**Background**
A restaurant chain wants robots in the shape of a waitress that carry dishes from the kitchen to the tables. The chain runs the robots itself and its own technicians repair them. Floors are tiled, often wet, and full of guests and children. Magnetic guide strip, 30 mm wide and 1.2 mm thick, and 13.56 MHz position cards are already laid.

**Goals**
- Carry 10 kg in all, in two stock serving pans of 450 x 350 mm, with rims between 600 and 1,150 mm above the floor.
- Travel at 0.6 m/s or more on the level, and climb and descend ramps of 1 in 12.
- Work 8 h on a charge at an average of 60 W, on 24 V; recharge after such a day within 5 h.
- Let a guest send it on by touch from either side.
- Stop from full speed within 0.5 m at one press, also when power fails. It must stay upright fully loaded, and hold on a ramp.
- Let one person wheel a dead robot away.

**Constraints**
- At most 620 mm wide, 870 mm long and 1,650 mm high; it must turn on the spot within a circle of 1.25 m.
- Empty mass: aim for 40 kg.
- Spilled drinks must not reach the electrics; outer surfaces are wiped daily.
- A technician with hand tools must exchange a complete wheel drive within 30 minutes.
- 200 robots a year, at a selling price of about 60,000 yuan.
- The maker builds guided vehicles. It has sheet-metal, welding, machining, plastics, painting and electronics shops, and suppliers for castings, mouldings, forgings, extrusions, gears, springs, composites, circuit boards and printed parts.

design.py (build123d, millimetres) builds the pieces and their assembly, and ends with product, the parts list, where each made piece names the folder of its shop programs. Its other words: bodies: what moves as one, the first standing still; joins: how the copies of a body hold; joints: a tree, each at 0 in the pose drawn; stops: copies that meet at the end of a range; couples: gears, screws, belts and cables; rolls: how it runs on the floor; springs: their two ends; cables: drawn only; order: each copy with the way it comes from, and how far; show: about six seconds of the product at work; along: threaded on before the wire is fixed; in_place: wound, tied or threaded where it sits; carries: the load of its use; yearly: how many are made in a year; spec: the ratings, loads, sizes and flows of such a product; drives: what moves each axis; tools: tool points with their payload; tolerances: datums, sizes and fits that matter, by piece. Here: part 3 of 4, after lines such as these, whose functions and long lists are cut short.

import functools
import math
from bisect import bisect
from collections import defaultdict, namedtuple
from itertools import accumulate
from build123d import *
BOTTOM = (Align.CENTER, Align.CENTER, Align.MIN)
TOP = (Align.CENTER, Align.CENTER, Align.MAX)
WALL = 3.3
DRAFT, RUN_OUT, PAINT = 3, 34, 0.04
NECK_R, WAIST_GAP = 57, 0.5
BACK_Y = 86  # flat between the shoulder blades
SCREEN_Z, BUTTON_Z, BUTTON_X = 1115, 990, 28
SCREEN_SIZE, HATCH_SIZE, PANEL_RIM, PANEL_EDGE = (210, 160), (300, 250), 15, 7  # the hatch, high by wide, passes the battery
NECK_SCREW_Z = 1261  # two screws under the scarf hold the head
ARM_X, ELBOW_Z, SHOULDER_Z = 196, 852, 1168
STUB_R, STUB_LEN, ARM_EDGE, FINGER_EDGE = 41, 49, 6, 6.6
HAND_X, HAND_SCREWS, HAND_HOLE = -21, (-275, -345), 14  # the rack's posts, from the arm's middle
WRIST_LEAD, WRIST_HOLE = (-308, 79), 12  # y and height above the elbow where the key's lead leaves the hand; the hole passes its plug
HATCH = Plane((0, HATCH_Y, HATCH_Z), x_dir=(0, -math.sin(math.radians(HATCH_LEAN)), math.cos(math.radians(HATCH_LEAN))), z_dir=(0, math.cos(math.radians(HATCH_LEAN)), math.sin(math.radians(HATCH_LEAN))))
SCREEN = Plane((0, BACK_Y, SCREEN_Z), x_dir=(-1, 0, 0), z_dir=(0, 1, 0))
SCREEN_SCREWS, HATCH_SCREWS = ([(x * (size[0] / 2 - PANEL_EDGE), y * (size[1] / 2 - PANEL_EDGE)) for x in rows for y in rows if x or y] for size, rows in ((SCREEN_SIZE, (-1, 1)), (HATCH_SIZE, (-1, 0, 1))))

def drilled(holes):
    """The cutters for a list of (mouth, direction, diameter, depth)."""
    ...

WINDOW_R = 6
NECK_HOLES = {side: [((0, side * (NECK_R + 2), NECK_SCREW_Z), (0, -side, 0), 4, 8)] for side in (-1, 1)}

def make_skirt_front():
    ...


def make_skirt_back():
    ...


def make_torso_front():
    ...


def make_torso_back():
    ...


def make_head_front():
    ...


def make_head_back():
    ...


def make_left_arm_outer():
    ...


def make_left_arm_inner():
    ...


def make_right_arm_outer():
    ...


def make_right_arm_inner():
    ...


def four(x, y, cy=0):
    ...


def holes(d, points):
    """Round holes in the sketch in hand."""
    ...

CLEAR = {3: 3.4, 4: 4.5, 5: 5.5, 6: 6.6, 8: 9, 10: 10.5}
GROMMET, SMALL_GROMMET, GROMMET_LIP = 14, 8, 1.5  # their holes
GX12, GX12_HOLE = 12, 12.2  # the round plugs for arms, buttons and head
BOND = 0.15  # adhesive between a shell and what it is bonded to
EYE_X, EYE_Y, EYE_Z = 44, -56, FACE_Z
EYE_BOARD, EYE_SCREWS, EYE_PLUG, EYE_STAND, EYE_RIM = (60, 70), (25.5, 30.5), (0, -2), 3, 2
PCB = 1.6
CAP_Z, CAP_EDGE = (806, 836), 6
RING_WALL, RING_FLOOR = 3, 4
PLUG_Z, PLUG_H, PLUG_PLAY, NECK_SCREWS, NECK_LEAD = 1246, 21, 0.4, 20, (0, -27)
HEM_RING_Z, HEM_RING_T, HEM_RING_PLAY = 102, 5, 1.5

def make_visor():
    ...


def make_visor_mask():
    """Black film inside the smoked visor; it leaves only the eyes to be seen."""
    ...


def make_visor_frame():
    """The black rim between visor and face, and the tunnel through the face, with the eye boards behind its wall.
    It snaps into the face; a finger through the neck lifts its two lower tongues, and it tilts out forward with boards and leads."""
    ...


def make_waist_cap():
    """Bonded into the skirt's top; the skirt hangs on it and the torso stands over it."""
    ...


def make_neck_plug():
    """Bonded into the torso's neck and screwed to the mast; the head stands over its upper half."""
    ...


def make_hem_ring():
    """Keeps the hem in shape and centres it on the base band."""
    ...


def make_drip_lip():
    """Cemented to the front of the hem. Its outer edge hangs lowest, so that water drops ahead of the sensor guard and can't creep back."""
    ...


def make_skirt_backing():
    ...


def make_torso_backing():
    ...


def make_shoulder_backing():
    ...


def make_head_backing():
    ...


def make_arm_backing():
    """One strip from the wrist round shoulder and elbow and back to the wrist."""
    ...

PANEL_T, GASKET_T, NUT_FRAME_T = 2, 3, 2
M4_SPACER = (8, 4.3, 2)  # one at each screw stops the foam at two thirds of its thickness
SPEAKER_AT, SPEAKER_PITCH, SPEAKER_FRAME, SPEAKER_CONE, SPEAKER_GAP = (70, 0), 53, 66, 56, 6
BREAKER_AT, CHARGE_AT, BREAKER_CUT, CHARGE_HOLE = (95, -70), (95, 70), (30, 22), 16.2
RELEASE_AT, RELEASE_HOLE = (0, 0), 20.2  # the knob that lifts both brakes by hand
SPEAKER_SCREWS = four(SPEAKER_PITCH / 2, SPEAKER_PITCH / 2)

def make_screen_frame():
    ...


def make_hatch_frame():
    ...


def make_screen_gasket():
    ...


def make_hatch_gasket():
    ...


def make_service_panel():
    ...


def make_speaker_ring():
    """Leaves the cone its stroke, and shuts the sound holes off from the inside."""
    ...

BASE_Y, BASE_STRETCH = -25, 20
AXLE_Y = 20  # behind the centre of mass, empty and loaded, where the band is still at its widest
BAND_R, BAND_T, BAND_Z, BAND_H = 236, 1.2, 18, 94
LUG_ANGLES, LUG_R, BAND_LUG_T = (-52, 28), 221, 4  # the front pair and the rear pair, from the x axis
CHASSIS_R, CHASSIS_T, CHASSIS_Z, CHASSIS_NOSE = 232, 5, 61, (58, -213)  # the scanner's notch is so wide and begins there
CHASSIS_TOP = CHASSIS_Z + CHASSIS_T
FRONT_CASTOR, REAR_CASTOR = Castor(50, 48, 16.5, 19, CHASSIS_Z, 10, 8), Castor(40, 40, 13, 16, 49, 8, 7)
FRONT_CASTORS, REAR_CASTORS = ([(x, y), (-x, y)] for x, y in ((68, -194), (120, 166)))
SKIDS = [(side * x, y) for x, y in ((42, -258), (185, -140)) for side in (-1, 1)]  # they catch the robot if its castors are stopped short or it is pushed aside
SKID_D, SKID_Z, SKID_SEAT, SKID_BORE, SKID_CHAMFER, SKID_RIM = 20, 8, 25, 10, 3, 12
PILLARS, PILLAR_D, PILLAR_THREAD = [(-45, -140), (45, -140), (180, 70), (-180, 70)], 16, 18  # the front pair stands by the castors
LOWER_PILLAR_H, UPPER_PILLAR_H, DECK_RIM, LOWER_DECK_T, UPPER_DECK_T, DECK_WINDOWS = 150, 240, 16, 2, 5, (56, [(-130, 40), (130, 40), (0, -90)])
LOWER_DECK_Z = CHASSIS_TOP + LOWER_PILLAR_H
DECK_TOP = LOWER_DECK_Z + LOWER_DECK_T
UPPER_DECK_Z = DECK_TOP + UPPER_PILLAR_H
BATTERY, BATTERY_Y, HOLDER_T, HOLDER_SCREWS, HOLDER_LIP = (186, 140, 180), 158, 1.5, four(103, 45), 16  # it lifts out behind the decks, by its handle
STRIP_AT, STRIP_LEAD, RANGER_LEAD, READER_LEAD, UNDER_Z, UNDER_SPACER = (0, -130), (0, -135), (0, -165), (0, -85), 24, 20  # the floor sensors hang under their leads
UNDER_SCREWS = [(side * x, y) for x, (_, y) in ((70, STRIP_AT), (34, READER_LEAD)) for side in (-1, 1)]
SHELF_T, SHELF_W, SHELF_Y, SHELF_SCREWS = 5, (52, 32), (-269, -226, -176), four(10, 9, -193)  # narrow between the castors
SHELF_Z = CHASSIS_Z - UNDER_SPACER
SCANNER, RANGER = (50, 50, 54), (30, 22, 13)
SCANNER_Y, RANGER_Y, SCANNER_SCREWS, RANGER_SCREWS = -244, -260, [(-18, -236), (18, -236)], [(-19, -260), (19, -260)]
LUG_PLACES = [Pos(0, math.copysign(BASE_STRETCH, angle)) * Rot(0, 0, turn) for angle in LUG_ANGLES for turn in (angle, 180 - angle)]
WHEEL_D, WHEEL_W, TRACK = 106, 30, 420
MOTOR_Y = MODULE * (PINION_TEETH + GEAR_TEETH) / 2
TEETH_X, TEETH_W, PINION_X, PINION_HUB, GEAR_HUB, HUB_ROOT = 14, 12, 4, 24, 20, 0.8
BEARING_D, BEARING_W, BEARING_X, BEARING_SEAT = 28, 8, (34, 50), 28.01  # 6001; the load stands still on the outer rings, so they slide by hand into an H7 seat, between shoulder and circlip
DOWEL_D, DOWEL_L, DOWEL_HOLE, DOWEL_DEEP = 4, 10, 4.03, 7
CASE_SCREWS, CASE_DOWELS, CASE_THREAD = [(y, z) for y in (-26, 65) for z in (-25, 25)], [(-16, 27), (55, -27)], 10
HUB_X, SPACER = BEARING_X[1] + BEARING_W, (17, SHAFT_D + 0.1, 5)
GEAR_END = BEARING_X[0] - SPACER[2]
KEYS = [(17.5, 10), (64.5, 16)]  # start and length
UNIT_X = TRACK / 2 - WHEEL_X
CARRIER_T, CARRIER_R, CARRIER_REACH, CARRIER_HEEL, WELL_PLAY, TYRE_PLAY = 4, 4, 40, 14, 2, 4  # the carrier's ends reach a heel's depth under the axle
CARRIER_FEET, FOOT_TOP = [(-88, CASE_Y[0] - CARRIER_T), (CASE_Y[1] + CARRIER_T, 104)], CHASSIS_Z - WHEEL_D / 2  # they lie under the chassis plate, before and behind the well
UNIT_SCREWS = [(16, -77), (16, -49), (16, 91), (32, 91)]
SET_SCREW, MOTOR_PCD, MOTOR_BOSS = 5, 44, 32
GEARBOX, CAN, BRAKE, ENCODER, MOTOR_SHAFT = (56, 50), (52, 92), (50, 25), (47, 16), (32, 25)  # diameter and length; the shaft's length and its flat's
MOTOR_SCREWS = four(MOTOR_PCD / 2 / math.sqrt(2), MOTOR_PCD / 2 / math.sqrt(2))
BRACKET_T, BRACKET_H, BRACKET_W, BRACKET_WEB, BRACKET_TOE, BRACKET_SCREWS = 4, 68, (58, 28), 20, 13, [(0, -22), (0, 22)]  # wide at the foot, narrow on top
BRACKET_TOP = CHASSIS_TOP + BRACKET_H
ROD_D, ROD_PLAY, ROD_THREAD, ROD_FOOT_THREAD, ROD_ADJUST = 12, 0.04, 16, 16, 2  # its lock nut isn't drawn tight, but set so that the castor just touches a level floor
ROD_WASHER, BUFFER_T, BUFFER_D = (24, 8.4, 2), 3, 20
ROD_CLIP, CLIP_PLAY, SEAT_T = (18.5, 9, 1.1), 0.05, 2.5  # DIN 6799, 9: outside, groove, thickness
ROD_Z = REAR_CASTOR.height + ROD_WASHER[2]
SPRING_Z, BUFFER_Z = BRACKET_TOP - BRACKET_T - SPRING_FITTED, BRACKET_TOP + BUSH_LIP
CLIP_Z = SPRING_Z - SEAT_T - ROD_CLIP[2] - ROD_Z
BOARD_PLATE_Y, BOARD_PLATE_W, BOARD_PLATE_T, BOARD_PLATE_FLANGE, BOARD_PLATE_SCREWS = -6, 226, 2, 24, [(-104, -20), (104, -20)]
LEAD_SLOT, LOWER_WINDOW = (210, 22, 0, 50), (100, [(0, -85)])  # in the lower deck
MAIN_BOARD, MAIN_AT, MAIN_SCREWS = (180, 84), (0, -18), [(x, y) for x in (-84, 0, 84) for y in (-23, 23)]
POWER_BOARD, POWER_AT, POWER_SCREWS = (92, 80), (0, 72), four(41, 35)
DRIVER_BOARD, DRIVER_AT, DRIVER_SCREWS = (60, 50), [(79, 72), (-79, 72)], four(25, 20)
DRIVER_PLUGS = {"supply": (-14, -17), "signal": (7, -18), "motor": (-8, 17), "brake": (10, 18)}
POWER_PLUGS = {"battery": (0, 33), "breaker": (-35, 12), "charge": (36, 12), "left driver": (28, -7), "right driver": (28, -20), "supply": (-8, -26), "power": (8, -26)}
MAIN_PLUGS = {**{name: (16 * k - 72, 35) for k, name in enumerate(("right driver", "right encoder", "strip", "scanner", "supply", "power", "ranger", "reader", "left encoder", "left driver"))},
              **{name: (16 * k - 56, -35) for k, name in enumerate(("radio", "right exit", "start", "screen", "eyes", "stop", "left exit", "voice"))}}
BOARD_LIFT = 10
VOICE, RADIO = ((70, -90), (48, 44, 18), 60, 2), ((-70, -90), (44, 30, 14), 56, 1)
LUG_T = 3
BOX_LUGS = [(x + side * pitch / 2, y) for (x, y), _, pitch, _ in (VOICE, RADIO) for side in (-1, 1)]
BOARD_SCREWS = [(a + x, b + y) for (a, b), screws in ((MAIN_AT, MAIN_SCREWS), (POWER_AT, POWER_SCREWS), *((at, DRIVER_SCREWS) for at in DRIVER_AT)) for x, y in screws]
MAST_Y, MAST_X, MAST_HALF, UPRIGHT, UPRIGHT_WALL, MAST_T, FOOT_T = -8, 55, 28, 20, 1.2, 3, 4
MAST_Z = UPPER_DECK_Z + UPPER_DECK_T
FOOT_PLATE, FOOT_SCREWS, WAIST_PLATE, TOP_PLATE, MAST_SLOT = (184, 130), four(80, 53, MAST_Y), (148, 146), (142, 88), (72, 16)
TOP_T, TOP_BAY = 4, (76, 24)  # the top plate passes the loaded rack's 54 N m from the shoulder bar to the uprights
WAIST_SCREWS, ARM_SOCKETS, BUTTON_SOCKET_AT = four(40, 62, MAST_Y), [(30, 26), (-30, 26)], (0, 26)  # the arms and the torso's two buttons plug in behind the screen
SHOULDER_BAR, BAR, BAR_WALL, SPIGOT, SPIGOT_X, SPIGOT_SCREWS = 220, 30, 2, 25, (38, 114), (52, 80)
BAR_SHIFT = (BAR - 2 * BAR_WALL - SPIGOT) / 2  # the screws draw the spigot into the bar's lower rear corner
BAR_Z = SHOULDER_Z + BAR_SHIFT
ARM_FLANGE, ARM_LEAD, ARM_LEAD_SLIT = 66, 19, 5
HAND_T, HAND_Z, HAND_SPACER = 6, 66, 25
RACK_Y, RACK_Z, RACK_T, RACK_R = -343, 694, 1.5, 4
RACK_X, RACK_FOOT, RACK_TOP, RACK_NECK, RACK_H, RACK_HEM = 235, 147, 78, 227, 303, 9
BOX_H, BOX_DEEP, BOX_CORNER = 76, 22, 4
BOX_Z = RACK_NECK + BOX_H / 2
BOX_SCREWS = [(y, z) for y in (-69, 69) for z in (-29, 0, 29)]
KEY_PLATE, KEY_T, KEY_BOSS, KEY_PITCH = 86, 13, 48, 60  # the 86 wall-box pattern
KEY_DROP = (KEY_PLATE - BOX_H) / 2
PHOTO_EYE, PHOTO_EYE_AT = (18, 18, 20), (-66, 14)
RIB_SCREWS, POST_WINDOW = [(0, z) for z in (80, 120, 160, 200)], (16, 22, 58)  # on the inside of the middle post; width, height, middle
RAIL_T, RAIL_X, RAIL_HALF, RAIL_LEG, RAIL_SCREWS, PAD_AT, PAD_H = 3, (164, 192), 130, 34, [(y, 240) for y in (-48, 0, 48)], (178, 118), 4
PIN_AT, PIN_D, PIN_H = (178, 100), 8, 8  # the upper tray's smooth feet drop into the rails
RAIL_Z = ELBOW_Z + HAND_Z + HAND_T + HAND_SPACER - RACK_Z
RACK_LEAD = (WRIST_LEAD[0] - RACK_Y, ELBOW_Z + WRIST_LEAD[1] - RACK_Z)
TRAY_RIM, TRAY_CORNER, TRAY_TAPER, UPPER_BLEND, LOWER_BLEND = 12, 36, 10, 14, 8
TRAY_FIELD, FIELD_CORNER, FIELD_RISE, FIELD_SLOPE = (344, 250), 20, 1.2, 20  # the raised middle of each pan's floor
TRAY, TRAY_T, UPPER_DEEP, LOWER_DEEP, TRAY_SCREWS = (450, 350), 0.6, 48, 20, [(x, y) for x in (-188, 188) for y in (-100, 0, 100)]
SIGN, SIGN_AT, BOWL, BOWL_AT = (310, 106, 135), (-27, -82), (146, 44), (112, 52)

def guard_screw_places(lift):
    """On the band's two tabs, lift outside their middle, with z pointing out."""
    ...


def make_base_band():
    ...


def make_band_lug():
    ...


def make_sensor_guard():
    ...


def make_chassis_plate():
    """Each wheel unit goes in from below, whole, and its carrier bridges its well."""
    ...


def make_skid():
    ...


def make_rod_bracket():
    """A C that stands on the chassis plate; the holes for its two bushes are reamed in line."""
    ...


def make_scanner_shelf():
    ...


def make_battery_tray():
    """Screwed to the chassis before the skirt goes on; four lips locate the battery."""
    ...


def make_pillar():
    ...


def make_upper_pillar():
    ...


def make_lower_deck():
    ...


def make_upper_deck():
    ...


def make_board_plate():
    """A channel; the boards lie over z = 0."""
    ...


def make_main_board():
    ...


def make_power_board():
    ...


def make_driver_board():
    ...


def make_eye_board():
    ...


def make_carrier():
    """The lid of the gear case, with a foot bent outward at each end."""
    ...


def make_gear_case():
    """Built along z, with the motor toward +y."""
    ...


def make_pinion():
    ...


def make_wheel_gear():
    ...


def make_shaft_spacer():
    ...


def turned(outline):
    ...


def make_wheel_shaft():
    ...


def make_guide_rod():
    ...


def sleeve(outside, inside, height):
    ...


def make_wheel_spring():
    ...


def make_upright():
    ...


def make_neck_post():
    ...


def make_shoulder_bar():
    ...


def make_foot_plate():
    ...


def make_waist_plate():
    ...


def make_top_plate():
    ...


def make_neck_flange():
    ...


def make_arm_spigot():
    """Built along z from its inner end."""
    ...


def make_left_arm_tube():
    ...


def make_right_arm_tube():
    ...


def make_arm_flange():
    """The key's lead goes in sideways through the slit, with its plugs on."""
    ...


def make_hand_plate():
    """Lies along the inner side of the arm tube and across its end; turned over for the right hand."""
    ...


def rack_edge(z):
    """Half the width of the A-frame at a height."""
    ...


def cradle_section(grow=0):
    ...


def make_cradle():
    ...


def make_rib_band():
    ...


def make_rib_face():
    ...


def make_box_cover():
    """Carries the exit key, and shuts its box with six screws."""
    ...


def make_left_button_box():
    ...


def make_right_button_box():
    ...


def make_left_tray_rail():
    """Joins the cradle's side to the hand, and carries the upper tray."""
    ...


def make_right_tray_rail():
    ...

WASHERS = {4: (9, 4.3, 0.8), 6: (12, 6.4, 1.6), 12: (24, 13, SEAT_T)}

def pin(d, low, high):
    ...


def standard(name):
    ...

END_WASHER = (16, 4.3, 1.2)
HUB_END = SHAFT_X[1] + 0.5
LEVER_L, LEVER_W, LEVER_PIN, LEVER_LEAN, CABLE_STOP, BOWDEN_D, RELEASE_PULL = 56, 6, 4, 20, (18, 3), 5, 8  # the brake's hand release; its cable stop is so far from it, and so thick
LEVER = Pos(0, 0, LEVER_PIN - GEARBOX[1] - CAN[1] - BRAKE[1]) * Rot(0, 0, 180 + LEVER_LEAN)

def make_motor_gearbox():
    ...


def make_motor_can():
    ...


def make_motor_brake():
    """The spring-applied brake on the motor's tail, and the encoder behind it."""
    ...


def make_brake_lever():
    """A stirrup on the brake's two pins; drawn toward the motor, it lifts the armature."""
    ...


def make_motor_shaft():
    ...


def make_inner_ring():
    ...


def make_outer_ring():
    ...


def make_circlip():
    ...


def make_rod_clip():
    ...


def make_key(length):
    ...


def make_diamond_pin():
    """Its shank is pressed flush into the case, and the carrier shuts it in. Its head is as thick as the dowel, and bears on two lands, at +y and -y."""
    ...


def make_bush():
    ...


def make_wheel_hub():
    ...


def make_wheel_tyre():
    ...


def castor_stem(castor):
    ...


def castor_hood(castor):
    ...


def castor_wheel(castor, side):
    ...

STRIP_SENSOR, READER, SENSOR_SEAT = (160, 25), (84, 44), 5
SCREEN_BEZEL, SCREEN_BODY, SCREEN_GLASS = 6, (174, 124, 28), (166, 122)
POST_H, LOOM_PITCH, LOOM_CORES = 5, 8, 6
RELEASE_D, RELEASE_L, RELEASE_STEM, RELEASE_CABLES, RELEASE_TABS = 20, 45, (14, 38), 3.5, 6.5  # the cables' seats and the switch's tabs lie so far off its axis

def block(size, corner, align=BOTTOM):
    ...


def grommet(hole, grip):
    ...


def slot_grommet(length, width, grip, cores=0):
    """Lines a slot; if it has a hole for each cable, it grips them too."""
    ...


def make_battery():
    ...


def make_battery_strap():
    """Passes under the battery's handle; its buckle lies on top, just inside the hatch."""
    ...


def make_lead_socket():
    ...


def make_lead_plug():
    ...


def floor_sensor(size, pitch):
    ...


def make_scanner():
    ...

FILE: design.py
def make_ranger():
    width, depth, height = RANGER
    with BuildPart() as ranger:
        with Locations((0, -5, 0)):
            Box(*RANGER, align=TOP)
        with BuildSketch():
            SlotCenterToCenter(2 * RANGER_SCREWS[1][0], 7.5)
            add(holes(3.2, [(x, 0) for x, _ in RANGER_SCREWS]), mode=Mode.SUBTRACT)
        extrude(amount=-3.5)
        add(drilled([((x, -5 - depth / 2, -height / 2), (0, -1, 0), 8, 2) for x in (-7, 7)]))  # lenses
    return ranger.part


def posts(unit):
    """The sockets of a bought box, from the middle of its foot."""
    _, (width, _, height), _, count = unit
    return [Vector(width * ((k + 0.5) / count - 0.5), 0, height + POST_H) for k in range(count)]


def lug_box(unit):
    _, size, pitch, _ = unit
    with BuildPart() as box:
        add(block(size, 2))
        with BuildSketch():
            SlotCenterToCenter(pitch, 10)
            add(holes(CLEAR[4], [(-pitch / 2, 0), (pitch / 2, 0)]), mode=Mode.SUBTRACT)
        extrude(amount=LUG_T)
        with Locations(*posts(unit)):
            Box(8, 12, POST_H, align=TOP)
    return box.part


def make_screen_case():
    with BuildPart() as case:
        add([block((*SCREEN_SIZE, SCREEN_BEZEL), PANEL_EDGE), block(SCREEN_BODY, WINDOW_R, TOP)])
        with Locations((0, 0, SCREEN_BEZEL)):
            Box(SCREEN_GLASS[0] + 2.4, SCREEN_GLASS[1] + 2.4, 1.5, align=TOP, mode=Mode.SUBTRACT)
        with Locations(*SCREEN_SCREWS):
            Hole(CLEAR[4] / 2)
    return case.part


def make_stop_body():
    with BuildPart() as body:
        add(turned([(11, -13), (11, 0), (14.75, 0), (14.75, 10), (13.75, 11)]))
        with Locations((0, 0, 11)):
            Cylinder(9.15, 6, align=TOP, mode=Mode.SUBTRACT)
    return body.part


def make_stop_head():
    with BuildPart() as head:
        with Locations((0, 0, 20)):
            Cylinder(20, 19, align=BOTTOM)
            fillet(head.edges().group_by(Axis.Z)[-1], 9.5)
            Cylinder(9, 10, align=TOP)
    return head.part


def make_stop_contacts():
    with BuildPart() as contacts:
        with Locations((0, 0, -13)):
            Box(29.5, 29.5, 6, align=TOP)
            with GridLocations(10, 0, 2, 1):
                Box(9.7, 38, 34, align=TOP)
    return contacts.part


def panel_nut(flats, d, height):
    with BuildPart() as nut:
        with BuildSketch():
            RegularPolygon(flats / 2, 6, major_radius=False)
            Circle(d / 2, mode=Mode.SUBTRACT)
        extrude(amount=height)
    return nut.part


def make_start_body():
    with BuildPart() as body:
        add(turned([(8.5, -30), (8.5, -16), (9.5, -16), (9.5, 0), (11, 0), (11, 1.2), (10.2, 2)]))
        with Locations((0, 0, 2)):
            Cylinder(7.35, 5, align=TOP, mode=Mode.SUBTRACT)
        with Locations((0, 0, -30)):
            with PolarLocations(4.75, 4):
                Box(0.5, 2.8, 7, align=TOP)
    return body.part


def make_breaker_case():
    width, height = (v - 0.3 for v in BREAKER_CUT)
    with BuildPart() as case:
        add([block((width + 4, height + 4, 2.5), 1.5), block((width, height, 28), 0.5, TOP)])
        with BuildSketch(Plane.XZ):  # catches
            Polygon((width / 2 + 0.7, -PANEL_T), (-width / 2 - 0.7, -PANEL_T), (-width / 2, -9), (width / 2, -9), align=None)
        extrude(amount=5, both=True)
        with Locations((0, 0, 2.5)):
            Box(24.4, 16.4, 9, align=TOP, mode=Mode.SUBTRACT)
        with Locations((0, -5, -28), (0, 5, -28)):
            Box(6.3, 0.8, 8, align=TOP)
    return case.part


def make_breaker_rocker():
    with BuildPart() as rocker:
        with BuildSketch(Plane.XZ):
            Circle(12)
            Polygon((-13, 7), (0, 4), (13, 3), (13, -3), (-13, -3), align=None, mode=Mode.INTERSECT)
        extrude(amount=8.1, both=True)
    return rocker.part


def make_charge_socket():
    with BuildPart() as socket:
        add(turned([(8, -7.5), (8, -2.5), (9.5, -2.5), (9.5, 0), (8, 0), (8, 11.5)]))
        with Locations((0, 0, 1)):
            Cylinder(6.6, 11, align=BOTTOM, mode=Mode.SUBTRACT)
        with Locations((0, 0, -12)):
            with PolarLocations(3.8, 3):
                Cylinder(1, 21.5, align=BOTTOM)
    return socket.part


def make_release_body():
    """The cables' nipples hook in at its back like a bicycle's, so that the panel comes off. Its switch closes when the knob is out."""
    r = RELEASE_D / 2
    with BuildPart() as body:
        add(turned([(r - 0.5, -RELEASE_L), (r - 0.5, -14), (r, -14), (r, 0), (r + 3, 0), (r + 3, 2), (r + 2, 3)]))
        with Locations((0, 0, -RELEASE_STEM[1])):
            Cylinder(RELEASE_STEM[0] / 2 + 0.1, RELEASE_L, align=BOTTOM, mode=Mode.SUBTRACT)
        with Locations((0, -RELEASE_CABLES), (0, RELEASE_CABLES)):
            Hole(BOWDEN_D / 2 + 0.1)
        with Locations((-RELEASE_TABS, 0, -RELEASE_L), (RELEASE_TABS, 0, -RELEASE_L)):
            Box(0.5, 2.8, 6, align=TOP)
    return body.part


def make_release_knob():
    r, length = RELEASE_STEM[0] / 2, RELEASE_STEM[1]
    with BuildPart() as knob:
        add(turned([(r, -length), (r, 10), (15, 14), (15, 20), (13, 22)]))
    return knob.part


def make_speaker():
    with BuildPart() as speaker:
        add([block((SPEAKER_FRAME, SPEAKER_FRAME, 0.8), 6), turned([(21.5, -33), (22.5, -30), (22.5, -19), (25.5, -19), (30, 0)])])
        with Locations((0, 0, 0.8)):
            Cone(10, SPEAKER_CONE / 2, 15, align=TOP, mode=Mode.SUBTRACT)
        with Locations(*SPEAKER_SCREWS):
            Hole(1.8)
        with Locations((0, -26, -19)):
            Box(10, 8, 2, align=TOP)
    return speaker.part


# ---- Bought parts of the rack, the scarf, and what the robot carries.
KEY_RING, KEY_DEEP = (28, 24, 0.4), 14
KEY_SOCKET, KEY_SOCKET_AT = (4, 10, 4.6), (14, -8)  # JST PH, one in each side of its back
TRIM_WALL, TRIM_LEG, TRIM_GRIP = 1.2, 5, 0.03
SCARF_Z, SCARF_H, SCARF_KNOT = 1244, 24, (-62, -38, 1256)
SCARF_ENDS = [((-10, -6, 3), 52, 21), ((-8, -10, -7), 66, 25), ((-3, -7, 8), 34, 11)]  # heading, length, radius


def make_exit_key():
    with BuildPart() as key:
        add(block((KEY_PLATE, KEY_PLATE, KEY_T), 2))
        chamfer(key.edges().group_by(Axis.Z)[-1], 0.8)
        add(block((KEY_BOSS, KEY_BOSS, KEY_DEEP), 2, TOP))
        add([Pos(0, 6, KEY_T - KEY_RING[2]) * sleeve(*KEY_RING), *drilled([((side * KEY_PITCH / 2, 0, 0), (0, 0, 1), 3, 9) for side in (-1, 1)])], mode=Mode.SUBTRACT)
        with Locations(*((side * (KEY_BOSS - KEY_SOCKET[0]) / 2, *KEY_SOCKET_AT) for side in (-1, 1))):
            Box(*KEY_SOCKET, mode=Mode.SUBTRACT)
    return key.part


def make_photo_eye():
    with BuildPart() as eye:
        add([block(PHOTO_EYE, 1), *drilled([((-PHOTO_EYE[0] / 2, 0, 9), (-1, 0, 0), 8, 1)])])
        add(drilled([((3, y, 0), (0, 0, 1), 3, 8) for y in (-5, 5)]), mode=Mode.SUBTRACT)
    return eye.part


def pan(depth, blend, screws=()):
    """A deep-drawn pan with a flat, turned-down rim and a raised field in its floor."""
    def bowl(inset):
        with BuildPart() as form:
            with BuildSketch(Plane.XY.offset(depth)):
                RectangleRounded(TRAY[0] - 2 * (TRAY_RIM + inset), TRAY[1] - 2 * (TRAY_RIM + inset), TRAY_CORNER - TRAY_RIM - inset)
            extrude(amount=inset - depth, taper=TRAY_TAPER)
            fillet(form.edges().group_by(Axis.Z)[0], blend - inset)
            with BuildSketch(Plane.XY.offset(inset)):
                RectangleRounded(*TRAY_FIELD, FIELD_CORNER)
            extrude(amount=FIELD_RISE, taper=90 - FIELD_SLOPE, mode=Mode.SUBTRACT)
        return form.part

    with BuildPart() as tray:
        for inset, mode in ((0, Mode.ADD), (TRAY_T, Mode.SUBTRACT)):
            with BuildSketch(Plane.XY.offset(depth - inset)):
                RectangleRounded(TRAY[0] - 2 * inset, TRAY[1] - 2 * inset, TRAY_CORNER - inset)
            extrude(amount=-4, mode=mode)
        fillet(tray.edges().group_by(Axis.Z)[-1], 1.5)
        add(bowl(0))
        add([bowl(TRAY_T), *drilled([((x, y, 0), (0, 0, 1), CLEAR[4], 2) for x, y in screws])], mode=Mode.SUBTRACT)
    return tray.part


def make_tray_foot():
    with BuildPart() as foot:
        Cylinder(PIN_D / 2, PIN_H, align=TOP)
        fillet(foot.edges().sort_by(Axis.Z)[0], PIN_D / 2 - 1)
    return foot.part


def make_rib_bush():
    with BuildPart() as bush:
        add(turned([(2.5, 0), (2.5, BOX_DEEP - RACK_T - 1), (3.25, BOX_DEEP - RACK_T - 1), (3.25, BOX_DEEP - RACK_T)]))
        Cylinder(1.5, 7, align=BOTTOM, mode=Mode.SUBTRACT)
    return bush.part


def make_edge_trim():
    """A channel on the cradle's edge, from one button box round the bottom to the other."""
    def layer(grow, out, back):
        with BuildPart() as strip:
            with BuildSketch(Plane.XZ):
                add(cradle_section(grow))
            extrude(amount=2 * RACK_FOOT, both=True)
            with BuildSketch(Plane.YZ):
                edge = [(rack_edge(max(z, RACK_HEM)), z) for z in (-5, RACK_HEM, RACK_NECK - 3)]
                Polygon(*((y + out, z) for y, z in edge), *((y - back, z) for y, z in edge[::-1]), align=None)
            extrude(amount=RACK_X + 5, both=True, mode=Mode.INTERSECT)
        return strip.part

    return layer(TRIM_WALL, TRIM_WALL, TRIM_LEG) - layer(-TRIM_GRIP, 0, TRIM_LEG + 1)


def make_scarf():
    with BuildPart() as scarf:
        with BuildSketch(Plane.XZ):
            with Locations((NECK_R + 4, SCARF_Z + SCARF_H / 2)):
                with Locations((1.5, -7), (0.5, 0), (0.5, 7)):
                    Ellipse(4, 5.5)
        revolve(axis=Axis.Z)
        with Locations(SCARF_KNOT):
            Sphere(12)
        for heading, length, radius in SCARF_ENDS:  # the ends stand out in ruffles
            plane = Plane(SCARF_KNOT, z_dir=heading)
            ruffle = lambda at, r, folds: Wire([Edge.make_spline([plane.from_local_coords(Vector(r * (1 - folds * (k % 2)), 0, at * length).rotate(Axis.Z, 360 * k / 14)) for k in range(14)], periodic=True)])
            add(Solid.make_loft([ruffle(0.05, 4, 0.05), ruffle(0.35, 0.45 * radius, 0.2), ruffle(0.72, radius, 0.3), ruffle(0.92, 0.85 * radius, 0.3), ruffle(1, 0.4 * radius, 0.2)]))
    return scarf.part


def make_sign():
    width, foot, height = SIGN
    with BuildPart() as sign:
        with BuildSketch(Plane.YZ) as tent:
            Polygon((-foot / 2, 0), (foot / 2, 0), (3, height), (-3, height), align=None)
            offset(amount=-1.5, mode=Mode.SUBTRACT)
        extrude(amount=width / 2, both=True)
    return sign.part


def make_bowl():
    r, height = BOWL[0] / 2, BOWL[1]
    with BuildPart() as bowl:
        Cone(r - 9, r, height, align=BOTTOM)
        fillet(bowl.edges().group_by(Axis.Z)[0], 8)
        with Locations((0, 0, 4)):
            Cone(r - 14, r - 4, height - 4, align=BOTTOM, mode=Mode.SUBTRACT)
    return bowl.part


# ---- Where the pieces sit. Of two, the left (+x) comes first.
SIDES = (1, -1)
OUT, IN, UNDER = Rot(0, 90, 0), Rot(0, -90, 0), Rot(180, 0, 0)
BASE, RACK = Pos(0, BASE_Y), Pos(0, RACK_Y, RACK_Z)
UNITS = [BASE * Pos(0, AXLE_Y) * Rot(0, 0, turn) * Pos(UNIT_X, 0, WHEEL_D / 2) for turn in (0, 180)]
TAILS = [BASE * Pos(*place) * Rot(0, 0, turn) for place, turn in zip(REAR_CASTORS, (0, 180))]
ELBOWS = [Pos(side * ARM_X, 0, ELBOW_Z) for side in SIDES]
SHOULDERS = [Plane((side * (ARM_X - STUB_LEN + WALL + BOND), 0, SHOULDER_Z), (0, side, 0), (side, 0, 0)).location for side in SIDES]
FLANKS = [RACK * Plane((side * RACK_X, 0, 0), (0, side, 0), (side, 0, 0)).location for side in SIDES]
KEY_PLACES = [flank * Pos(0, BOX_Z - KEY_DROP, BOX_DEEP) for flank in FLANKS]
PHOTO_EYES = [flank * Pos(side * PHOTO_EYE_AT[0], BOX_Z + PHOTO_EYE_AT[1]) * Rot(0, 0, 90 - 90 * side) for flank, side in zip(FLANKS, SIDES)]
EYES = [Plane((side * EYE_X, EYE_Y, EYE_Z), (1, 0, 0), (0, -1, 0)).location for side in SIDES]
PANEL, MONITOR = (plane.location * Pos(0, 0, PAINT + M4_SPACER[2]) for plane in (HATCH, SCREEN))
HATCH_FRAME, SCREEN_FRAME = (plane.location * Pos(0, 0, -WALL - BOND - NUT_FRAME_T) for plane in (HATCH, SCREEN))
STOP, START = (Plane((x, BACK_Y + PAINT, BUTTON_Z), (1, 0, 0), (0, 1, 0)).location for x in (BUTTON_X, -BUTTON_X))
BREAKER, CHARGE, SPEAKER = PANEL * Pos(*BREAKER_AT, PANEL_T), PANEL * Pos(*CHARGE_AT), PANEL * Pos(*SPEAKER_AT, -SPEAKER_GAP - 0.8)
RELEASE = PANEL * Pos(*RELEASE_AT, PANEL_T)
BOARDS, BOARD_Z = BASE * Plane((0, BOARD_PLATE_Y, DECK_TOP + UPPER_PILLAR_H / 2), (1, 0, 0), (0, 1, 0)).location, BOARD_LIFT - BOARD_PLATE_T
HOLDER, LOWER_TRAY_Z = BASE * Pos(0, BATTERY_Y, CHASSIS_TOP), RACK_T + M4_SPACER[2]
UPPER_TRAY_Z = RAIL_Z + RAIL_T + PAD_H
WAIST_PLATE_Z, TOP_PLATE_Z = CAP_Z[1] - WALL - MAST_T, BAR_Z - BAR / 2 - TOP_T
LEAD_SOCKETS = [*(Pos(x, y, TOP_PLATE_Z) for x, y in ARM_SOCKETS), Pos(*NECK_LEAD, PLUG_Z - MAST_T)]
BUTTON_SOCKET = Pos(*BUTTON_SOCKET_AT, TOP_PLATE_Z)
SEAMS = [Rot(0, 0, turn) * Plane.XZ.location for turn in (0, 180)]
HAND_POSTS = [(side * (ARM_X + HAND_X), y) for side in SIDES for y in HAND_SCREWS]


def each(frames, *places):
    return [frame * place for frame in frames for place in places]


def level(points, z, frame=BASE, turn=Location()):
    return [frame * Pos(x, y, z) * turn for x, y in points]


def on_axle(*xs, y=0, turn=OUT):
    return each(UNITS, *(Pos(x, y) * turn for x in xs))


def on_rods(z, turn=Location()):
    """At a height above the floor."""
    return each(TAILS, Pos(0, 0, z) * turn)


def on_plate(unit):
    return BOARDS * Pos(*unit[0])


MOTORS = on_axle(-CARRIER_T, y=MOTOR_Y)
LEVERS = each(MOTORS, LEVER)
ROUND_DOWEL, DIAMOND_DOWEL = (Pos(x, *place) * IN for x, place in zip((DOWEL_L - CARRIER_T, 0), CASE_DOWELS))
DOWEL_LINE = (DIAMOND_DOWEL.inverse() * ROUND_DOWEL).position

DIAMOND_PINS = each(UNITS, DIAMOND_DOWEL * Rot(0, 0, math.degrees(math.atan2(DOWEL_LINE.Y, DOWEL_LINE.X))))  # the lands stand square to the line between the two pins
FRONT_PLACES, REAR_PLACES = (level(points, castor.height, turn=Rot(0, 0, 90)) for points, castor in ((FRONT_CASTORS, FRONT_CASTOR), (REAR_CASTORS, REAR_CASTOR)))
FASTENERS = {
    "Motor screw": ("ISO4762 M5x12", each(UNITS, *(Pos(0, MOTOR_Y + y, z) * OUT for y, z in MOTOR_SCREWS))),
    "Case screw": ("ISO4762 M5x12", each(UNITS, *(Pos(-CARRIER_T, y, z) * IN for y, z in CASE_SCREWS))),
    "Case dowel": (f"ISO2338 {DOWEL_D}x{DOWEL_L}", each(UNITS, ROUND_DOWEL)),
    "Pinion screw": (f"ISO4026 M{SET_SCREW}x6", each(UNITS, Pos((PINION_X + TEETH_X) / 2, MOTOR_Y, -11) * UNDER)),
    "Gear screw": ("ISO4762 M4x10", on_axle(TEETH_X - END_WASHER[2], turn=IN)),
    "Wheel screw": ("ISO4762 M4x10", on_axle(HUB_END + END_WASHER[2])),
    "Foot screw": ("ISO4762 M5x10", each(UNITS, *(Pos(x, y, FOOT_TOP - CARRIER_T) * UNDER for x, y in UNIT_SCREWS))),
    "Bracket screw": ("ISO4762 M5x10", each(TAILS, *(Pos(x, y, CHASSIS_TOP + BRACKET_T) for x, y in BRACKET_SCREWS))),
    "Spring seat": (f"ISO7089 M{ROD_D}", on_rods(SPRING_Z - SEAT_T)),
    "Rod nut": ("ISO10511 M8", on_rods(BUFFER_Z + BUFFER_T + ROD_WASHER[2])),
    "Castor nut": ("ISO4032 M10", level(FRONT_CASTORS, CHASSIS_TOP)),
    "Skid screw": ("ISO4762 M5x30", level(SKIDS, CHASSIS_Z - SKID_SEAT, turn=UNDER)),
    "Lug screw": ("ISO4762 M5x10", [BASE * place * Pos(LUG_R, 0, CHASSIS_TOP + BAND_LUG_T) for place in LUG_PLACES]),
    "Guard nut": ("CLINCH M4", [BASE * place.location * UNDER for place in guard_screw_places(-BAND_T / 2)]),
    "Guard screw": ("ISO7380 M4x6", [BASE * place.location for place in guard_screw_places(1.5 * BAND_T)]),
    "Sensor screw": ("ISO4762 M5x30", level(UNDER_SCREWS, SHELF_Z - SENSOR_SEAT, turn=UNDER)),
    "Shelf screw": ("ISO4762 M5x30", level(SHELF_SCREWS, SHELF_Z - SHELF_T, turn=UNDER)),
    "Scanner screw": ("ISO7380 M4x12", level(SCANNER_SCREWS, SHELF_Z - SHELF_T, turn=UNDER)),
    "Ranger screw": ("ISO7045 M3x8", level(RANGER_SCREWS, SHELF_Z - SHELF_T - 3.5, turn=UNDER)),
    "Battery tray screw": ("ISO4762 M5x10", level(HOLDER_SCREWS, HOLDER_T, HOLDER)),
    "Pillar screw": ("ISO4762 M8x20", level(PILLARS, CHASSIS_Z, turn=UNDER)),
    "Pillar stud": ("ROD M8x30", level(PILLARS, DECK_TOP + 14)),
    "Deck screw": ("ISO4762 M8x20", level(PILLARS, MAST_Z)),
    "Board standoff": (f"STANDOFF M3x{BOARD_LIFT}", level(BOARD_SCREWS, -BOARD_PLATE_T, BOARDS)),
    "Board screw": ("ISO7045 M3x8", level(BOARD_SCREWS, BOARD_Z + PCB, BOARDS)),
    "Unit nut": ("CLINCH M4", level(BOX_LUGS, -BOARD_PLATE_T, BOARDS, UNDER)),
    "Unit screw": ("ISO7380 M4x10", level(BOX_LUGS, LUG_T, BOARDS)),
    "Plate nut": ("CLINCH M4", level(BOARD_PLATE_SCREWS, DECK_TOP + BOARD_PLATE_T) + level(BOARD_PLATE_SCREWS, UPPER_DECK_Z - BOARD_PLATE_T, turn=UNDER)),
    "Plate screw": ("ISO7380 M4x10", level(BOARD_PLATE_SCREWS, LOWER_DECK_Z, turn=UNDER) + level(BOARD_PLATE_SCREWS, MAST_Z)),
    "Mast nut": ("CLINCH M6", level(FOOT_SCREWS, UPPER_DECK_Z, Pos(), UNDER)),
    "Mast washer": ("ISO7089 M6", level(FOOT_SCREWS, MAST_Z + FOOT_T, Pos())),
    "Mast screw": ("ISO4762 M6x16", level(FOOT_SCREWS, MAST_Z + FOOT_T + WASHERS[6][2], Pos())),
    "Waist washer": ("ISO7089 M4", level(WAIST_SCREWS, CAP_Z[1], Pos())),
    "Waist screw": ("ISO4762 M4x10", level(WAIST_SCREWS, CAP_Z[1] + WASHERS[4][2], Pos())),
    "Panel nut": ("CLINCH M4", level(HATCH_SCREWS, 0, HATCH_FRAME, UNDER)),
    "Panel screw": ("ISO7380 M4x12", level(HATCH_SCREWS, PANEL_T, PANEL)),
    "Speaker screw": ("ISO7380 M3x14", level(SPEAKER_SCREWS, SPEAKER_GAP + 0.8 + PANEL_T, SPEAKER)),
    "Speaker nut": ("ISO10511 M3", level(SPEAKER_SCREWS, 0, SPEAKER, UNDER)),
    "Neck screw": ("ISO7380 M4x10", level(four(NECK_SCREWS, NECK_SCREWS), PLUG_Z + RING_FLOOR, Pos())),
    "Shoulder screw": ("ISO4762 M6x12", [Pos(side * x, BAR / 2 - BAR_SHIFT, SHOULDER_Z) * Rot(-90, 0, 0) for side in SIDES for x in SPIGOT_SCREWS]),
    "Screen nut": ("CLINCH M4", level(SCREEN_SCREWS, 0, SCREEN_FRAME, UNDER)),
    "Screen screw": ("ISO7380 M4x16", level(SCREEN_SCREWS, SCREEN_BEZEL, MONITOR)),
    "Eye screw": ("TAPPING 2.9x9.5", each(EYES, *(Pos(x, y) * UNDER for x, y in four(*EYE_SCREWS)))),
    "Head screw": ("TAPPING 3.5x13", [Pos(0, side * NECK_R, NECK_SCREW_Z) * Rot(-90 * side, 0, 0) for side in NECK_HOLES]),
    "Box standoff": (f"STANDOFF M3x{BOX_DEEP}", each(FLANKS, *(Pos(y, BOX_Z + z, -RACK_T) for y, z in BOX_SCREWS))),
    "Box screw": ("ISO7045 M3x8", each(FLANKS, *(Pos(y, BOX_Z + z, BOX_DEEP) for y, z in BOX_SCREWS))),
    "Key screw": ("ISO7045 M3x8", each(KEY_PLACES, *(Pos(side * KEY_PITCH / 2, 0, -RACK_T) * UNDER for side in SIDES))),
    "Photo eye screw": ("ISO7045 M3x8", each(PHOTO_EYES, *(Pos(3, y, -RACK_T) * UNDER for y in (-5, 5)))),
    "Rib screw": ("ISO7380 M3x6", each(FLANKS, *(Pos(y, z, -RACK_T) * UNDER for y, z in RIB_SCREWS))),
    "Rail screw": ("ISO7380 M4x6", each(FLANKS, *(Pos(y, z) for y, z in RAIL_SCREWS))),
    "Tray screw": ("ISO7380 M4x10", level(TRAY_SCREWS, LOWER_TRAY_Z + TRAY_T, RACK)),
    "Tray nut": ("ISO10511 M4", level(TRAY_SCREWS, 0, RACK, UNDER)),
    "Hand screw": ("ISO7380 M6x35", level(HAND_POSTS, RACK_Z + RAIL_Z + RAIL_T, Pos())),
    "Tray pad": (f"FOOT 12x{PAD_H}", level(four(*PAD_AT), RAIL_Z + RAIL_T, RACK, UNDER)),
}


def fasteners(name):
    kind, places = FASTENERS[name]
    return [place * standard(kind) for place in places]


def copies(places, piece):
    return [place * piece for place in places]


if __name__ == "__main__":
    assembly = Compound(children=[
        BASE * Pos(0, 0, CHASSIS_Z) * make_chassis_plate(),  # Chassis plate-1
        *copies(UNITS, make_carrier()),  # Carrier
        *copies(on_axle(0), make_gear_case()),  # Gear case
        *copies(DIAMOND_PINS, make_diamond_pin()),  # Diamond pin
        *copies(MOTORS, make_motor_gearbox()),  # Motor gearbox
        *copies(MOTORS, make_motor_can()),  # Motor
        *copies(MOTORS, make_motor_brake()),  # Motor brake
        *copies(LEVERS, make_brake_lever()),  # Brake lever
        *copies(MOTORS, make_motor_shaft()),  # Motor shaft
        *copies(on_axle(0, y=MOTOR_Y), make_pinion()),  # Pinion
        *copies(on_axle(0), make_wheel_gear()),  # Wheel gear
        *copies(on_axle(0), make_wheel_shaft()),  # Wheel shaft
        *copies(on_axle(*BEARING_X), make_inner_ring()),  # Bearing inner ring
        *copies(on_axle(*BEARING_X), make_outer_ring()),  # Bearing outer ring
        *copies(on_axle(BEARING_X[0] - 0.05, turn=IN), make_circlip()),  # Circlip
        *copies(on_axle(GEAR_END, HUB_X), make_shaft_spacer()),  # Shaft spacer
        *copies(on_axle(KEYS[0][0]), make_key(KEYS[0][1])),  # Gear key
        *copies(on_axle(KEYS[1][0]), make_key(KEYS[1][1])),  # Wheel key
        *copies(on_axle(TEETH_X - END_WASHER[2], HUB_END), sleeve(*END_WASHER)),  # End washer
        *copies(on_axle(0), make_wheel_hub()),  # Wheel hub
        *copies(on_axle(0), make_wheel_tyre()),  # Tyre
        *copies(on_rods(CHASSIS_TOP), make_rod_bracket()),  # Rod bracket
        *copies(on_rods(CHASSIS_TOP, UNDER) + on_rods(BRACKET_TOP), make_bush()),  # Bush
        *copies(on_rods(BUFFER_Z), sleeve(BUFFER_D, ROD_D + 0.5, BUFFER_T)),  # Buffer
        *copies(on_rods(ROD_Z), make_guide_rod()),  # Guide rod
        *copies(on_rods(ROD_Z + CLIP_Z), make_rod_clip()),  # Rod clip
        *copies(on_rods(SPRING_Z), make_wheel_spring()),  # Wheel spring
        *copies(on_rods(REAR_CASTOR.height) + on_rods(BUFFER_Z + BUFFER_T), sleeve(*ROD_WASHER)),  # Rod washer
        *copies(FRONT_PLACES, castor_stem(FRONT_CASTOR)),  # Castor stem
        *copies(FRONT_PLACES, castor_hood(FRONT_CASTOR)),  # Castor hood
        *copies(FRONT_PLACES, castor_wheel(FRONT_CASTOR, 1)),  # Castor left wheel
        *copies(FRONT_PLACES, castor_wheel(FRONT_CASTOR, -1)),  # Castor right wheel
        *copies(REAR_PLACES, castor_stem(REAR_CASTOR)),  # Rear castor stem
        *copies(REAR_PLACES, castor_hood(REAR_CASTOR)),  # Rear castor hood
        *copies(REAR_PLACES, castor_wheel(REAR_CASTOR, 1)),  # Rear castor left wheel
        *copies(REAR_PLACES, castor_wheel(REAR_CASTOR, -1)),  # Rear castor right wheel
        *copies(level(SKIDS, SKID_Z), make_skid()),  # Skid
        *copies(level([STRIP_LEAD, RANGER_LEAD, READER_LEAD], CHASSIS_Z), grommet(GROMMET, CHASSIS_T)),  # Grommet
        BASE * make_base_band(),  # Base band-1
        *copies(each([BASE * Pos(0, 0, CHASSIS_TOP)], *LUG_PLACES), make_band_lug()),  # Band lug
        BASE * make_sensor_guard(),  # Sensor guard-1
        BASE * Pos(0, 0, SHELF_Z - SHELF_T) * make_scanner_shelf(),  # Scanner shelf-1
        BASE * Pos(0, SCANNER_Y, SHELF_Z) * make_scanner(),  # Obstacle scanner-1
        BASE * Pos(0, RANGER_Y, SHELF_Z - SHELF_T) * make_ranger(),  # Range sensor-1
        BASE * Pos(*STRIP_AT, SHELF_Z) * floor_sensor(STRIP_SENSOR, 2 * UNDER_SCREWS[1][0]),  # Strip sensor-1
        BASE * Pos(*READER_LEAD, SHELF_Z) * floor_sensor(READER, 2 * UNDER_SCREWS[3][0]),  # Card reader-1
        *copies(level(UNDER_SCREWS + SHELF_SCREWS, SHELF_Z), sleeve(10, 5.3, UNDER_SPACER)),  # Sensor spacer
        HOLDER * make_battery_tray(),  # Battery tray-1
        HOLDER * Pos(0, 0, HOLDER_T) * make_battery(),  # Battery-1
        HOLDER * make_battery_strap(),  # Battery strap-1
        *copies(level(PILLARS, CHASSIS_TOP), make_pillar()),  # Pillar
        *copies(level(PILLARS, DECK_TOP), make_upper_pillar()),  # Upper pillar
        BASE * Pos(0, 0, LOWER_DECK_Z) * make_lower_deck(),  # Lower deck-1
        BASE * Pos(*LEAD_SLOT[2:], LOWER_DECK_Z) * slot_grommet(*LEAD_SLOT[:2], LOWER_DECK_T),  # Deck grommet-1
        BOARDS * make_board_plate(),  # Board plate-1
        BOARDS * Pos(*MAIN_AT, BOARD_Z) * make_main_board(),  # Main board-1
        BOARDS * Pos(*POWER_AT, BOARD_Z) * make_power_board(),  # Power board-1
        *copies(level(DRIVER_AT, BOARD_Z, BOARDS), make_driver_board()),  # Driver board
        on_plate(VOICE) * lug_box(VOICE),  # Voice unit-1
        on_plate(RADIO) * lug_box(RADIO),  # Radio unit-1
        BASE * Pos(0, 0, UPPER_DECK_Z) * make_upper_deck(),  # Upper deck-1
        Pos(0, 0, MAST_Z) * make_foot_plate(),  # Foot plate-1
        *copies(level(four(MAST_X, MAST_HALF, MAST_Y), MAST_Z + FOOT_T, Pos()), make_upright()),  # Upright
        Pos(0, 0, WAIST_PLATE_Z) * make_waist_plate(),  # Waist plate-1
        Pos(0, 0, TOP_PLATE_Z) * make_top_plate(),  # Top plate-1
        Pos(-SHOULDER_BAR / 2, -BAR_SHIFT, BAR_Z) * OUT * make_shoulder_bar(),  # Shoulder bar-1
        Pos(0, -BAR_SHIFT, BAR_Z + BAR / 2) * make_neck_post(),  # Neck post-1
        Pos(0, 0, PLUG_Z - MAST_T) * make_neck_flange(),  # Neck flange-1
        Pos(*NECK_LEAD, TOP_PLATE_Z) * grommet(GROMMET, TOP_T),  # Neck grommet-1
        Pos(0, MAST_Y, MAST_Z) * slot_grommet(*MAST_SLOT, FOOT_T, LOOM_CORES),  # Foot grommet-1
        Pos(0, MAST_Y, WAIST_PLATE_Z) * slot_grommet(*MAST_SLOT, MAST_T, LOOM_CORES),  # Loom grommet-1
        *copies(LEAD_SOCKETS, make_lead_socket()),  # Lead socket
        *copies([socket * Pos(0, 0, t) for socket, t in zip(LEAD_SOCKETS, (TOP_T, TOP_T, MAST_T))], panel_nut(14, GX12, 2)),  # Lead socket nut
        *copies(LEAD_SOCKETS, make_lead_plug()),  # Lead plug
        BUTTON_SOCKET * make_lead_socket(),  # Button socket-1
        BUTTON_SOCKET * Pos(0, 0, TOP_T) * panel_nut(14, GX12, 2),  # Button socket nut-1
        BUTTON_SOCKET * make_lead_plug(),  # Button plug-1
        Pos() * make_skirt_front(),  # Skirt front-1
        Pos() * make_skirt_back(),  # Skirt back-1
        *copies(SEAMS, make_skirt_backing()),  # Skirt backing
        Pos() * make_waist_cap(),  # Waist cap-1
        Pos(0, 0, HEM_RING_Z) * make_hem_ring(),  # Hem ring-1
        Pos() * make_drip_lip(),  # Drip lip-1
        HATCH_FRAME * make_hatch_frame(),  # Hatch frame-1
        HATCH.location * make_hatch_gasket(),  # Hatch gasket-1
        *copies(level(HATCH_SCREWS, 0, PANEL, UNDER) + level(SCREEN_SCREWS, 0, MONITOR, UNDER), sleeve(*M4_SPACER)),  # Gasket spacer
        PANEL * make_service_panel(),  # Service panel-1
        BREAKER * make_breaker_case(),  # Breaker-1
        BREAKER * make_breaker_rocker(),  # Breaker rocker-1
        CHARGE * make_charge_socket(),  # Charge socket-1
        CHARGE * Pos(0, 0, PANEL_T) * panel_nut(18, 16, 2),  # Charge socket nut-1
        RELEASE * make_release_body(),  # Release body-1
        RELEASE * make_release_knob(),  # Release knob-1
        RELEASE * Pos(0, 0, -PANEL_T) * UNDER * panel_nut(24, RELEASE_D, 4),  # Release nut-1
        SPEAKER * make_speaker(),  # Speaker-1
        SPEAKER * Pos(0, 0, 0.8) * make_speaker_ring(),  # Speaker ring-1
        Pos() * make_torso_front(),  # Torso front-1
        Pos() * make_torso_back(),  # Torso back-1
        *copies(SEAMS, make_torso_backing()),  # Torso backing
        *copies(SEAMS, make_shoulder_backing()),  # Shoulder backing
        Pos() * make_neck_plug(),  # Neck plug-1
        SCREEN_FRAME * make_screen_frame(),  # Screen frame-1
        SCREEN.location * make_screen_gasket(),  # Screen gasket-1
        MONITOR * make_screen_case(),  # Screen-1
        MONITOR * Pos(0, 0, SCREEN_BEZEL - 1.5) * block((*SCREEN_GLASS, 1.2), 0.5),  # Screen glass-1
        STOP * make_stop_body(),  # Stop button-1
        STOP * make_stop_head(),  # Stop button head-1
        STOP * make_stop_contacts(),  # Stop button contacts-1
        STOP * Pos(0, 0, -WALL - PAINT) * UNDER * panel_nut(27, 22, 6),  # Stop button nut-1
        START * make_start_body(),  # Start button-1
        START * pin(14.5, -0.5, 2.3),  # Start button cap-1
        START * Pos(0, 0, -WALL - PAINT) * UNDER * panel_nut(22, 19, 3),  # Start button nut-1
        ELBOWS[0] * make_left_arm_outer(),  # Left arm outer-1
        ELBOWS[0] * make_left_arm_inner(),  # Left arm inner-1
        ELBOWS[0] * make_left_arm_tube(),  # Left arm tube-1
        ELBOWS[1] * make_right_arm_outer(),  # Right arm outer-1
        ELBOWS[1] * make_right_arm_inner(),  # Right arm inner-1
        ELBOWS[1] * make_right_arm_tube(),  # Right arm tube-1
        *copies(each(ELBOWS, Plane.YZ.location), make_arm_backing()),  # Arm backing
        *copies([Pos(side * SPIGOT_X[0], 0, SHOULDER_Z) * Rot(0, 90 * side, 0) for side in SIDES], make_arm_spigot()),  # Arm spigot
        *copies(SHOULDERS, make_arm_flange()),  # Arm flange
        *copies(each(SHOULDERS, Pos(0, ARM_LEAD)), grommet(SMALL_GROMMET, MAST_T)),  # Arm grommet
        *copies([ELBOWS[0] * Pos(0, 0, HAND_Z), ELBOWS[1] * Pos(0, 0, HAND_Z + HAND_T) * Rot(0, 180, 0)], make_hand_plate()),  # Hand plate
        *copies(level(HAND_POSTS, ELBOW_Z + HAND_Z + HAND_T, Pos()), sleeve(12, 6.4, HAND_SPACER)),  # Hand spacer
        Pos() * make_head_front(),  # Head front-1
        Pos() * make_head_back(),  # Head back-1
        SEAMS[0] * make_head_backing(),  # Head backing-1
        Pos() * make_visor_frame(),  # Visor frame-1
        *copies(EYES, make_eye_board()),  # Eye board
        Pos() * make_visor_mask(),  # Visor mask-1
        Pos() * make_visor(),  # Visor-1
        RACK * make_cradle(),  # Cradle-1
        *copies(FLANKS, make_rib_band()),  # Rib band
        *copies(each(FLANKS, Pos(0, 0, BOX_DEEP - RACK_T)), make_rib_face()),  # Rib face
        *copies(each(FLANKS, *(Pos(y, z) for y, z in RIB_SCREWS)), make_rib_bush()),  # Rib bush
        RACK * make_left_tray_rail(),  # Left tray rail-1
        RACK * make_right_tray_rail(),  # Right tray rail-1
        *copies([flank * Pos(side * RACK_LEAD[0], RACK_LEAD[1]) * UNDER for flank, side in zip(FLANKS, SIDES)], grommet(WRIST_HOLE, RACK_T + RAIL_T)),  # Rack grommet
        *copies([RACK * Rot(0, 0, 180), RACK], make_edge_trim()),  # Edge trim
        FLANKS[0] * Pos(0, BOX_Z) * make_left_button_box(),  # Left button box-1
        FLANKS[1] * Pos(0, BOX_Z) * make_right_button_box(),  # Right button box-1
        *copies(each(FLANKS, Pos(0, BOX_Z, BOX_DEEP - RACK_T)), make_box_cover()),  # Box cover
        *copies(KEY_PLACES, make_exit_key()),  # Exit key
        *copies(each(KEY_PLACES, Pos(0, 6, KEY_T - KEY_RING[2])), sleeve(*KEY_RING)),  # Exit key lamp
        *copies(PHOTO_EYES, make_photo_eye()),  # Photo eye
        *copies(level(TRAY_SCREWS, RACK_T, RACK), sleeve(*M4_SPACER)),  # Tray spacer
        RACK * Pos(0, 0, LOWER_TRAY_Z) * pan(LOWER_DEEP, LOWER_BLEND, TRAY_SCREWS),  # Lower tray-1
        RACK * Pos(0, 0, UPPER_TRAY_Z) * pan(UPPER_DEEP, UPPER_BLEND),  # Upper tray-1
        *copies(level(four(*PIN_AT), UPPER_TRAY_Z, RACK), make_tray_foot()),  # Tray foot
        Pos() * make_scarf(),  # Scarf-1
        RACK * Pos(*SIGN_AT, LOWER_TRAY_Z + TRAY_T + FIELD_RISE) * make_sign(),  # Sign-1
        RACK * Pos(*BOWL_AT, UPPER_TRAY_Z + TRAY_T + FIELD_RISE) * make_bowl(),  # Bowl-1
        *fasteners("Motor screw"),  # Motor screw
        *fasteners("Case screw"),  # Case screw
        *fasteners("Case dowel"),  # Case dowel
        *fasteners("Pinion screw"),  # Pinion screw
        *fasteners("Gear screw"),  # Gear screw
        *fasteners("Wheel screw"),  # Wheel screw
        *fasteners("Foot screw"),  # Foot screw
        *fasteners("Bracket screw"),  # Bracket screw
        *fasteners("Spring seat"),  # Spring seat
        *fasteners("Rod nut"),  # Rod nut
        *fasteners("Castor nut"),  # Castor nut
        *fasteners("Skid screw"),  # Skid screw
        *fasteners("Lug screw"),  # Lug screw
        *fasteners("Guard nut"),  # Guard nut
        *fasteners("Guard screw"),  # Guard screw
        *fasteners("Sensor screw"),  # Sensor screw
        *fasteners("Shelf screw"),  # Shelf screw
        *fasteners("Scanner screw"),  # Scanner screw
        *fasteners("Ranger screw"),  # Ranger screw
        *fasteners("Battery tray screw"),  # Battery tray screw
        *fasteners("Pillar screw"),  # Pillar screw
        *fasteners("Pillar stud"),  # Pillar stud
        *fasteners("Deck screw"),  # Deck screw
        *fasteners("Board standoff"),  # Board standoff
        *fasteners("Board screw"),  # Board screw
        *fasteners("Unit nut"),  # Unit nut
        *fasteners("Unit screw"),  # Unit screw
        *fasteners("Plate nut"),  # Plate nut
        *fasteners("Plate screw"),  # Plate screw
        *fasteners("Mast nut"),  # Mast nut
        *fasteners("Mast washer"),  # Mast washer
        *fasteners("Mast screw"),  # Mast screw
        *fasteners("Waist washer"),  # Waist washer
        *fasteners("Waist screw"),  # Waist screw
        *fasteners("Panel nut"),  # Panel nut
        *fasteners("Panel screw"),  # Panel screw
        *fasteners("Speaker screw"),  # Speaker screw
        *fasteners("Speaker nut"),  # Speaker nut
        *fasteners("Neck screw"),  # Neck screw
        *fasteners("Shoulder screw"),  # Shoulder screw
        *fasteners("Screen nut"),  # Screen nut
        *fasteners("Screen screw"),  # Screen screw
        *fasteners("Eye screw"),  # Eye screw
        *fasteners("Head screw"),  # Head screw
        *fasteners("Box standoff"),  # Box standoff
        *fasteners("Box screw"),  # Box screw
        *fasteners("Key screw"),  # Key screw
        *fasteners("Photo eye screw"),  # Photo eye screw
        *fasteners("Rib screw"),  # Rib screw
        *fasteners("Rail screw"),  # Rail screw
        *fasteners("Tray screw"),  # Tray screw
        *fasteners("Tray nut"),  # Tray nut
        *fasteners("Hand screw"),  # Hand screw
        *fasteners("Tray pad"),  # Tray pad
    ])


# ---- Cables
def lead(d, colour, *corners, bend=3.4, ends=("frame", "frame")):
    """A cable that runs straight from corner to corner and rounds each of them, with a radius of so many diameters."""
    corners = [Vector(p) for p in corners]
    ways = [(b - a).normalized() for a, b in zip(corners, corners[1:])]
    points = [(corners[0], ways[0])]
    for corner, come, go in zip(corners[1:], ways, ways[1:]):
        tangent = bend * d * math.tan(math.radians(come.get_angle(go)) / 2)
        points += [(corner - come * tangent, come), (corner + go * tangent, go)]
    points.append((corners[-1], ways[-1]))
    bodies = [ends[0], *["frame"] * (len(points) - 2), ends[1]]
    return {"d": d, "finish": f"{colour} plastic", "through": [[body, figures(p), figures(way)] for body, (p, way) in zip(bodies, points)]}


def figures(vector):
    return [round(v, 3) + 0.0 for v in vector]


def at(place, *point):
    return (place * Pos(*point)).position

def low(x, y, z):
    return at(BASE, x, y, z)


def socket(name, board=MAIN_AT, plugs=MAIN_PLUGS):
    return at(BOARDS, *(Vector(board) + plugs[name] + (0, 0, BOARD_Z + PCB + SOCKET_H)))


def power_socket(name):
    return socket(name, POWER_AT, POWER_PLUGS)


def driver_socket(k, name):
    return socket(name, DRIVER_AT[k], DRIVER_PLUGS)


def post(unit, k):
    return at(on_plate(unit), *posts(unit)[k])


def above(p, z):
    return Vector(p.X, p.Y, z)


def behind(p, y):
    return low(p.X, y, p.Z)


def bridge(a, b, y):
    """Back from one socket, across, and forward into the other."""
    return a, behind(a, y), behind(b, y), b


def from_below(start, rise, under, end, y=LEAD_SLOT[3]):
    """Up from the chassis, across under the lower deck, through its slot and forward into a socket."""
    lane = behind(end, y)
    return start, above(start, rise), above(lane, under), lane, end


def up_the_mast(name, z):
    start = socket(name)
    lane = Vector(start.X / 16 * LOOM_PITCH, MAST_Y, z)
    return start, behind(start, 40), above(lane, UPPER_DECK_Z - 13), lane


def from_panel(place, x, y, z, step, end):
    """With a loop of slack, so that the panel can be held clear of the hatch while it is unplugged. Leads that run together lie a step apart."""
    start, back = at(place, x, y, z), at(place, x, y, z - 20)
    return start, back, above(back, 300), low(back.X, 125, 300), low(back.X, 125, 395 + step), low(back.X, 78 - step, 395 + step), behind(end, 78 - step), end


def wheel_leads(k, side, name):
    tail, rise = -GEARBOX[1] - CAN[1], (102, 120)[k]
    motor, brake, encoder = (at(MOTORS[k], -d / 2, 0, tail - z) for d, z in ((CAN[0], -8), (BRAKE[0], 8), (ENCODER[0], BRAKE[1] + ENCODER[1] / 2)))
    return [lead(5, "black", *from_below(motor, rise, rise, driver_socket(k, "motor"))),
            lead(4, "black", *from_below(brake, rise + 10, rise + 10, driver_socket(k, "brake"), LEAD_SLOT[3] + 7)),
            lead(4, "grey", *from_below(encoder, rise + 20, rise + 20, socket(f"{name} encoder"))),
            lead(5, "black", *bridge(power_socket(f"{name} driver"), driver_socket(k, "supply"), 38)),
            lead(4, "grey", *bridge(socket(f"{name} driver"), driver_socket(k, "signal"), 28))]


def release_leads(k, side, name):
    """A Bowden cable from the brake's lever round the battery to the knob, with slack to hold the panel off; and a wire from the knob's switch to the charge socket."""
    lever, seat, clear = at(LEVERS[k], LEVER_L, 0, LEVER_W / 2), *(at(RELEASE, 0, side * RELEASE_CABLES, -z) for z in (RELEASE_STEM[1], 2 * RELEASE_L))
    beside, (colour, x, y) = side * (BATTERY[0] / 2 + 32), CHARGE_PINS[k + 1]
    tab, across = (at(RELEASE, side * RELEASE_TABS, reach, -RELEASE_L - 3) for reach in (1.4, 45))
    return [lead(BOWDEN_D, "black", lever, (beside, lever.Y, lever.Z), (beside, clear.Y, 195), (beside, clear.Y, clear.Z), clear, seat, bend=8, ends=(f"{name} brake lever", "release knob")),
            lead(1.5, colour, tab, across, at(CHARGE, x, 45 - CHARGE_AT[1], -9.5), at(CHARGE, x, y - 1, -9.5))]
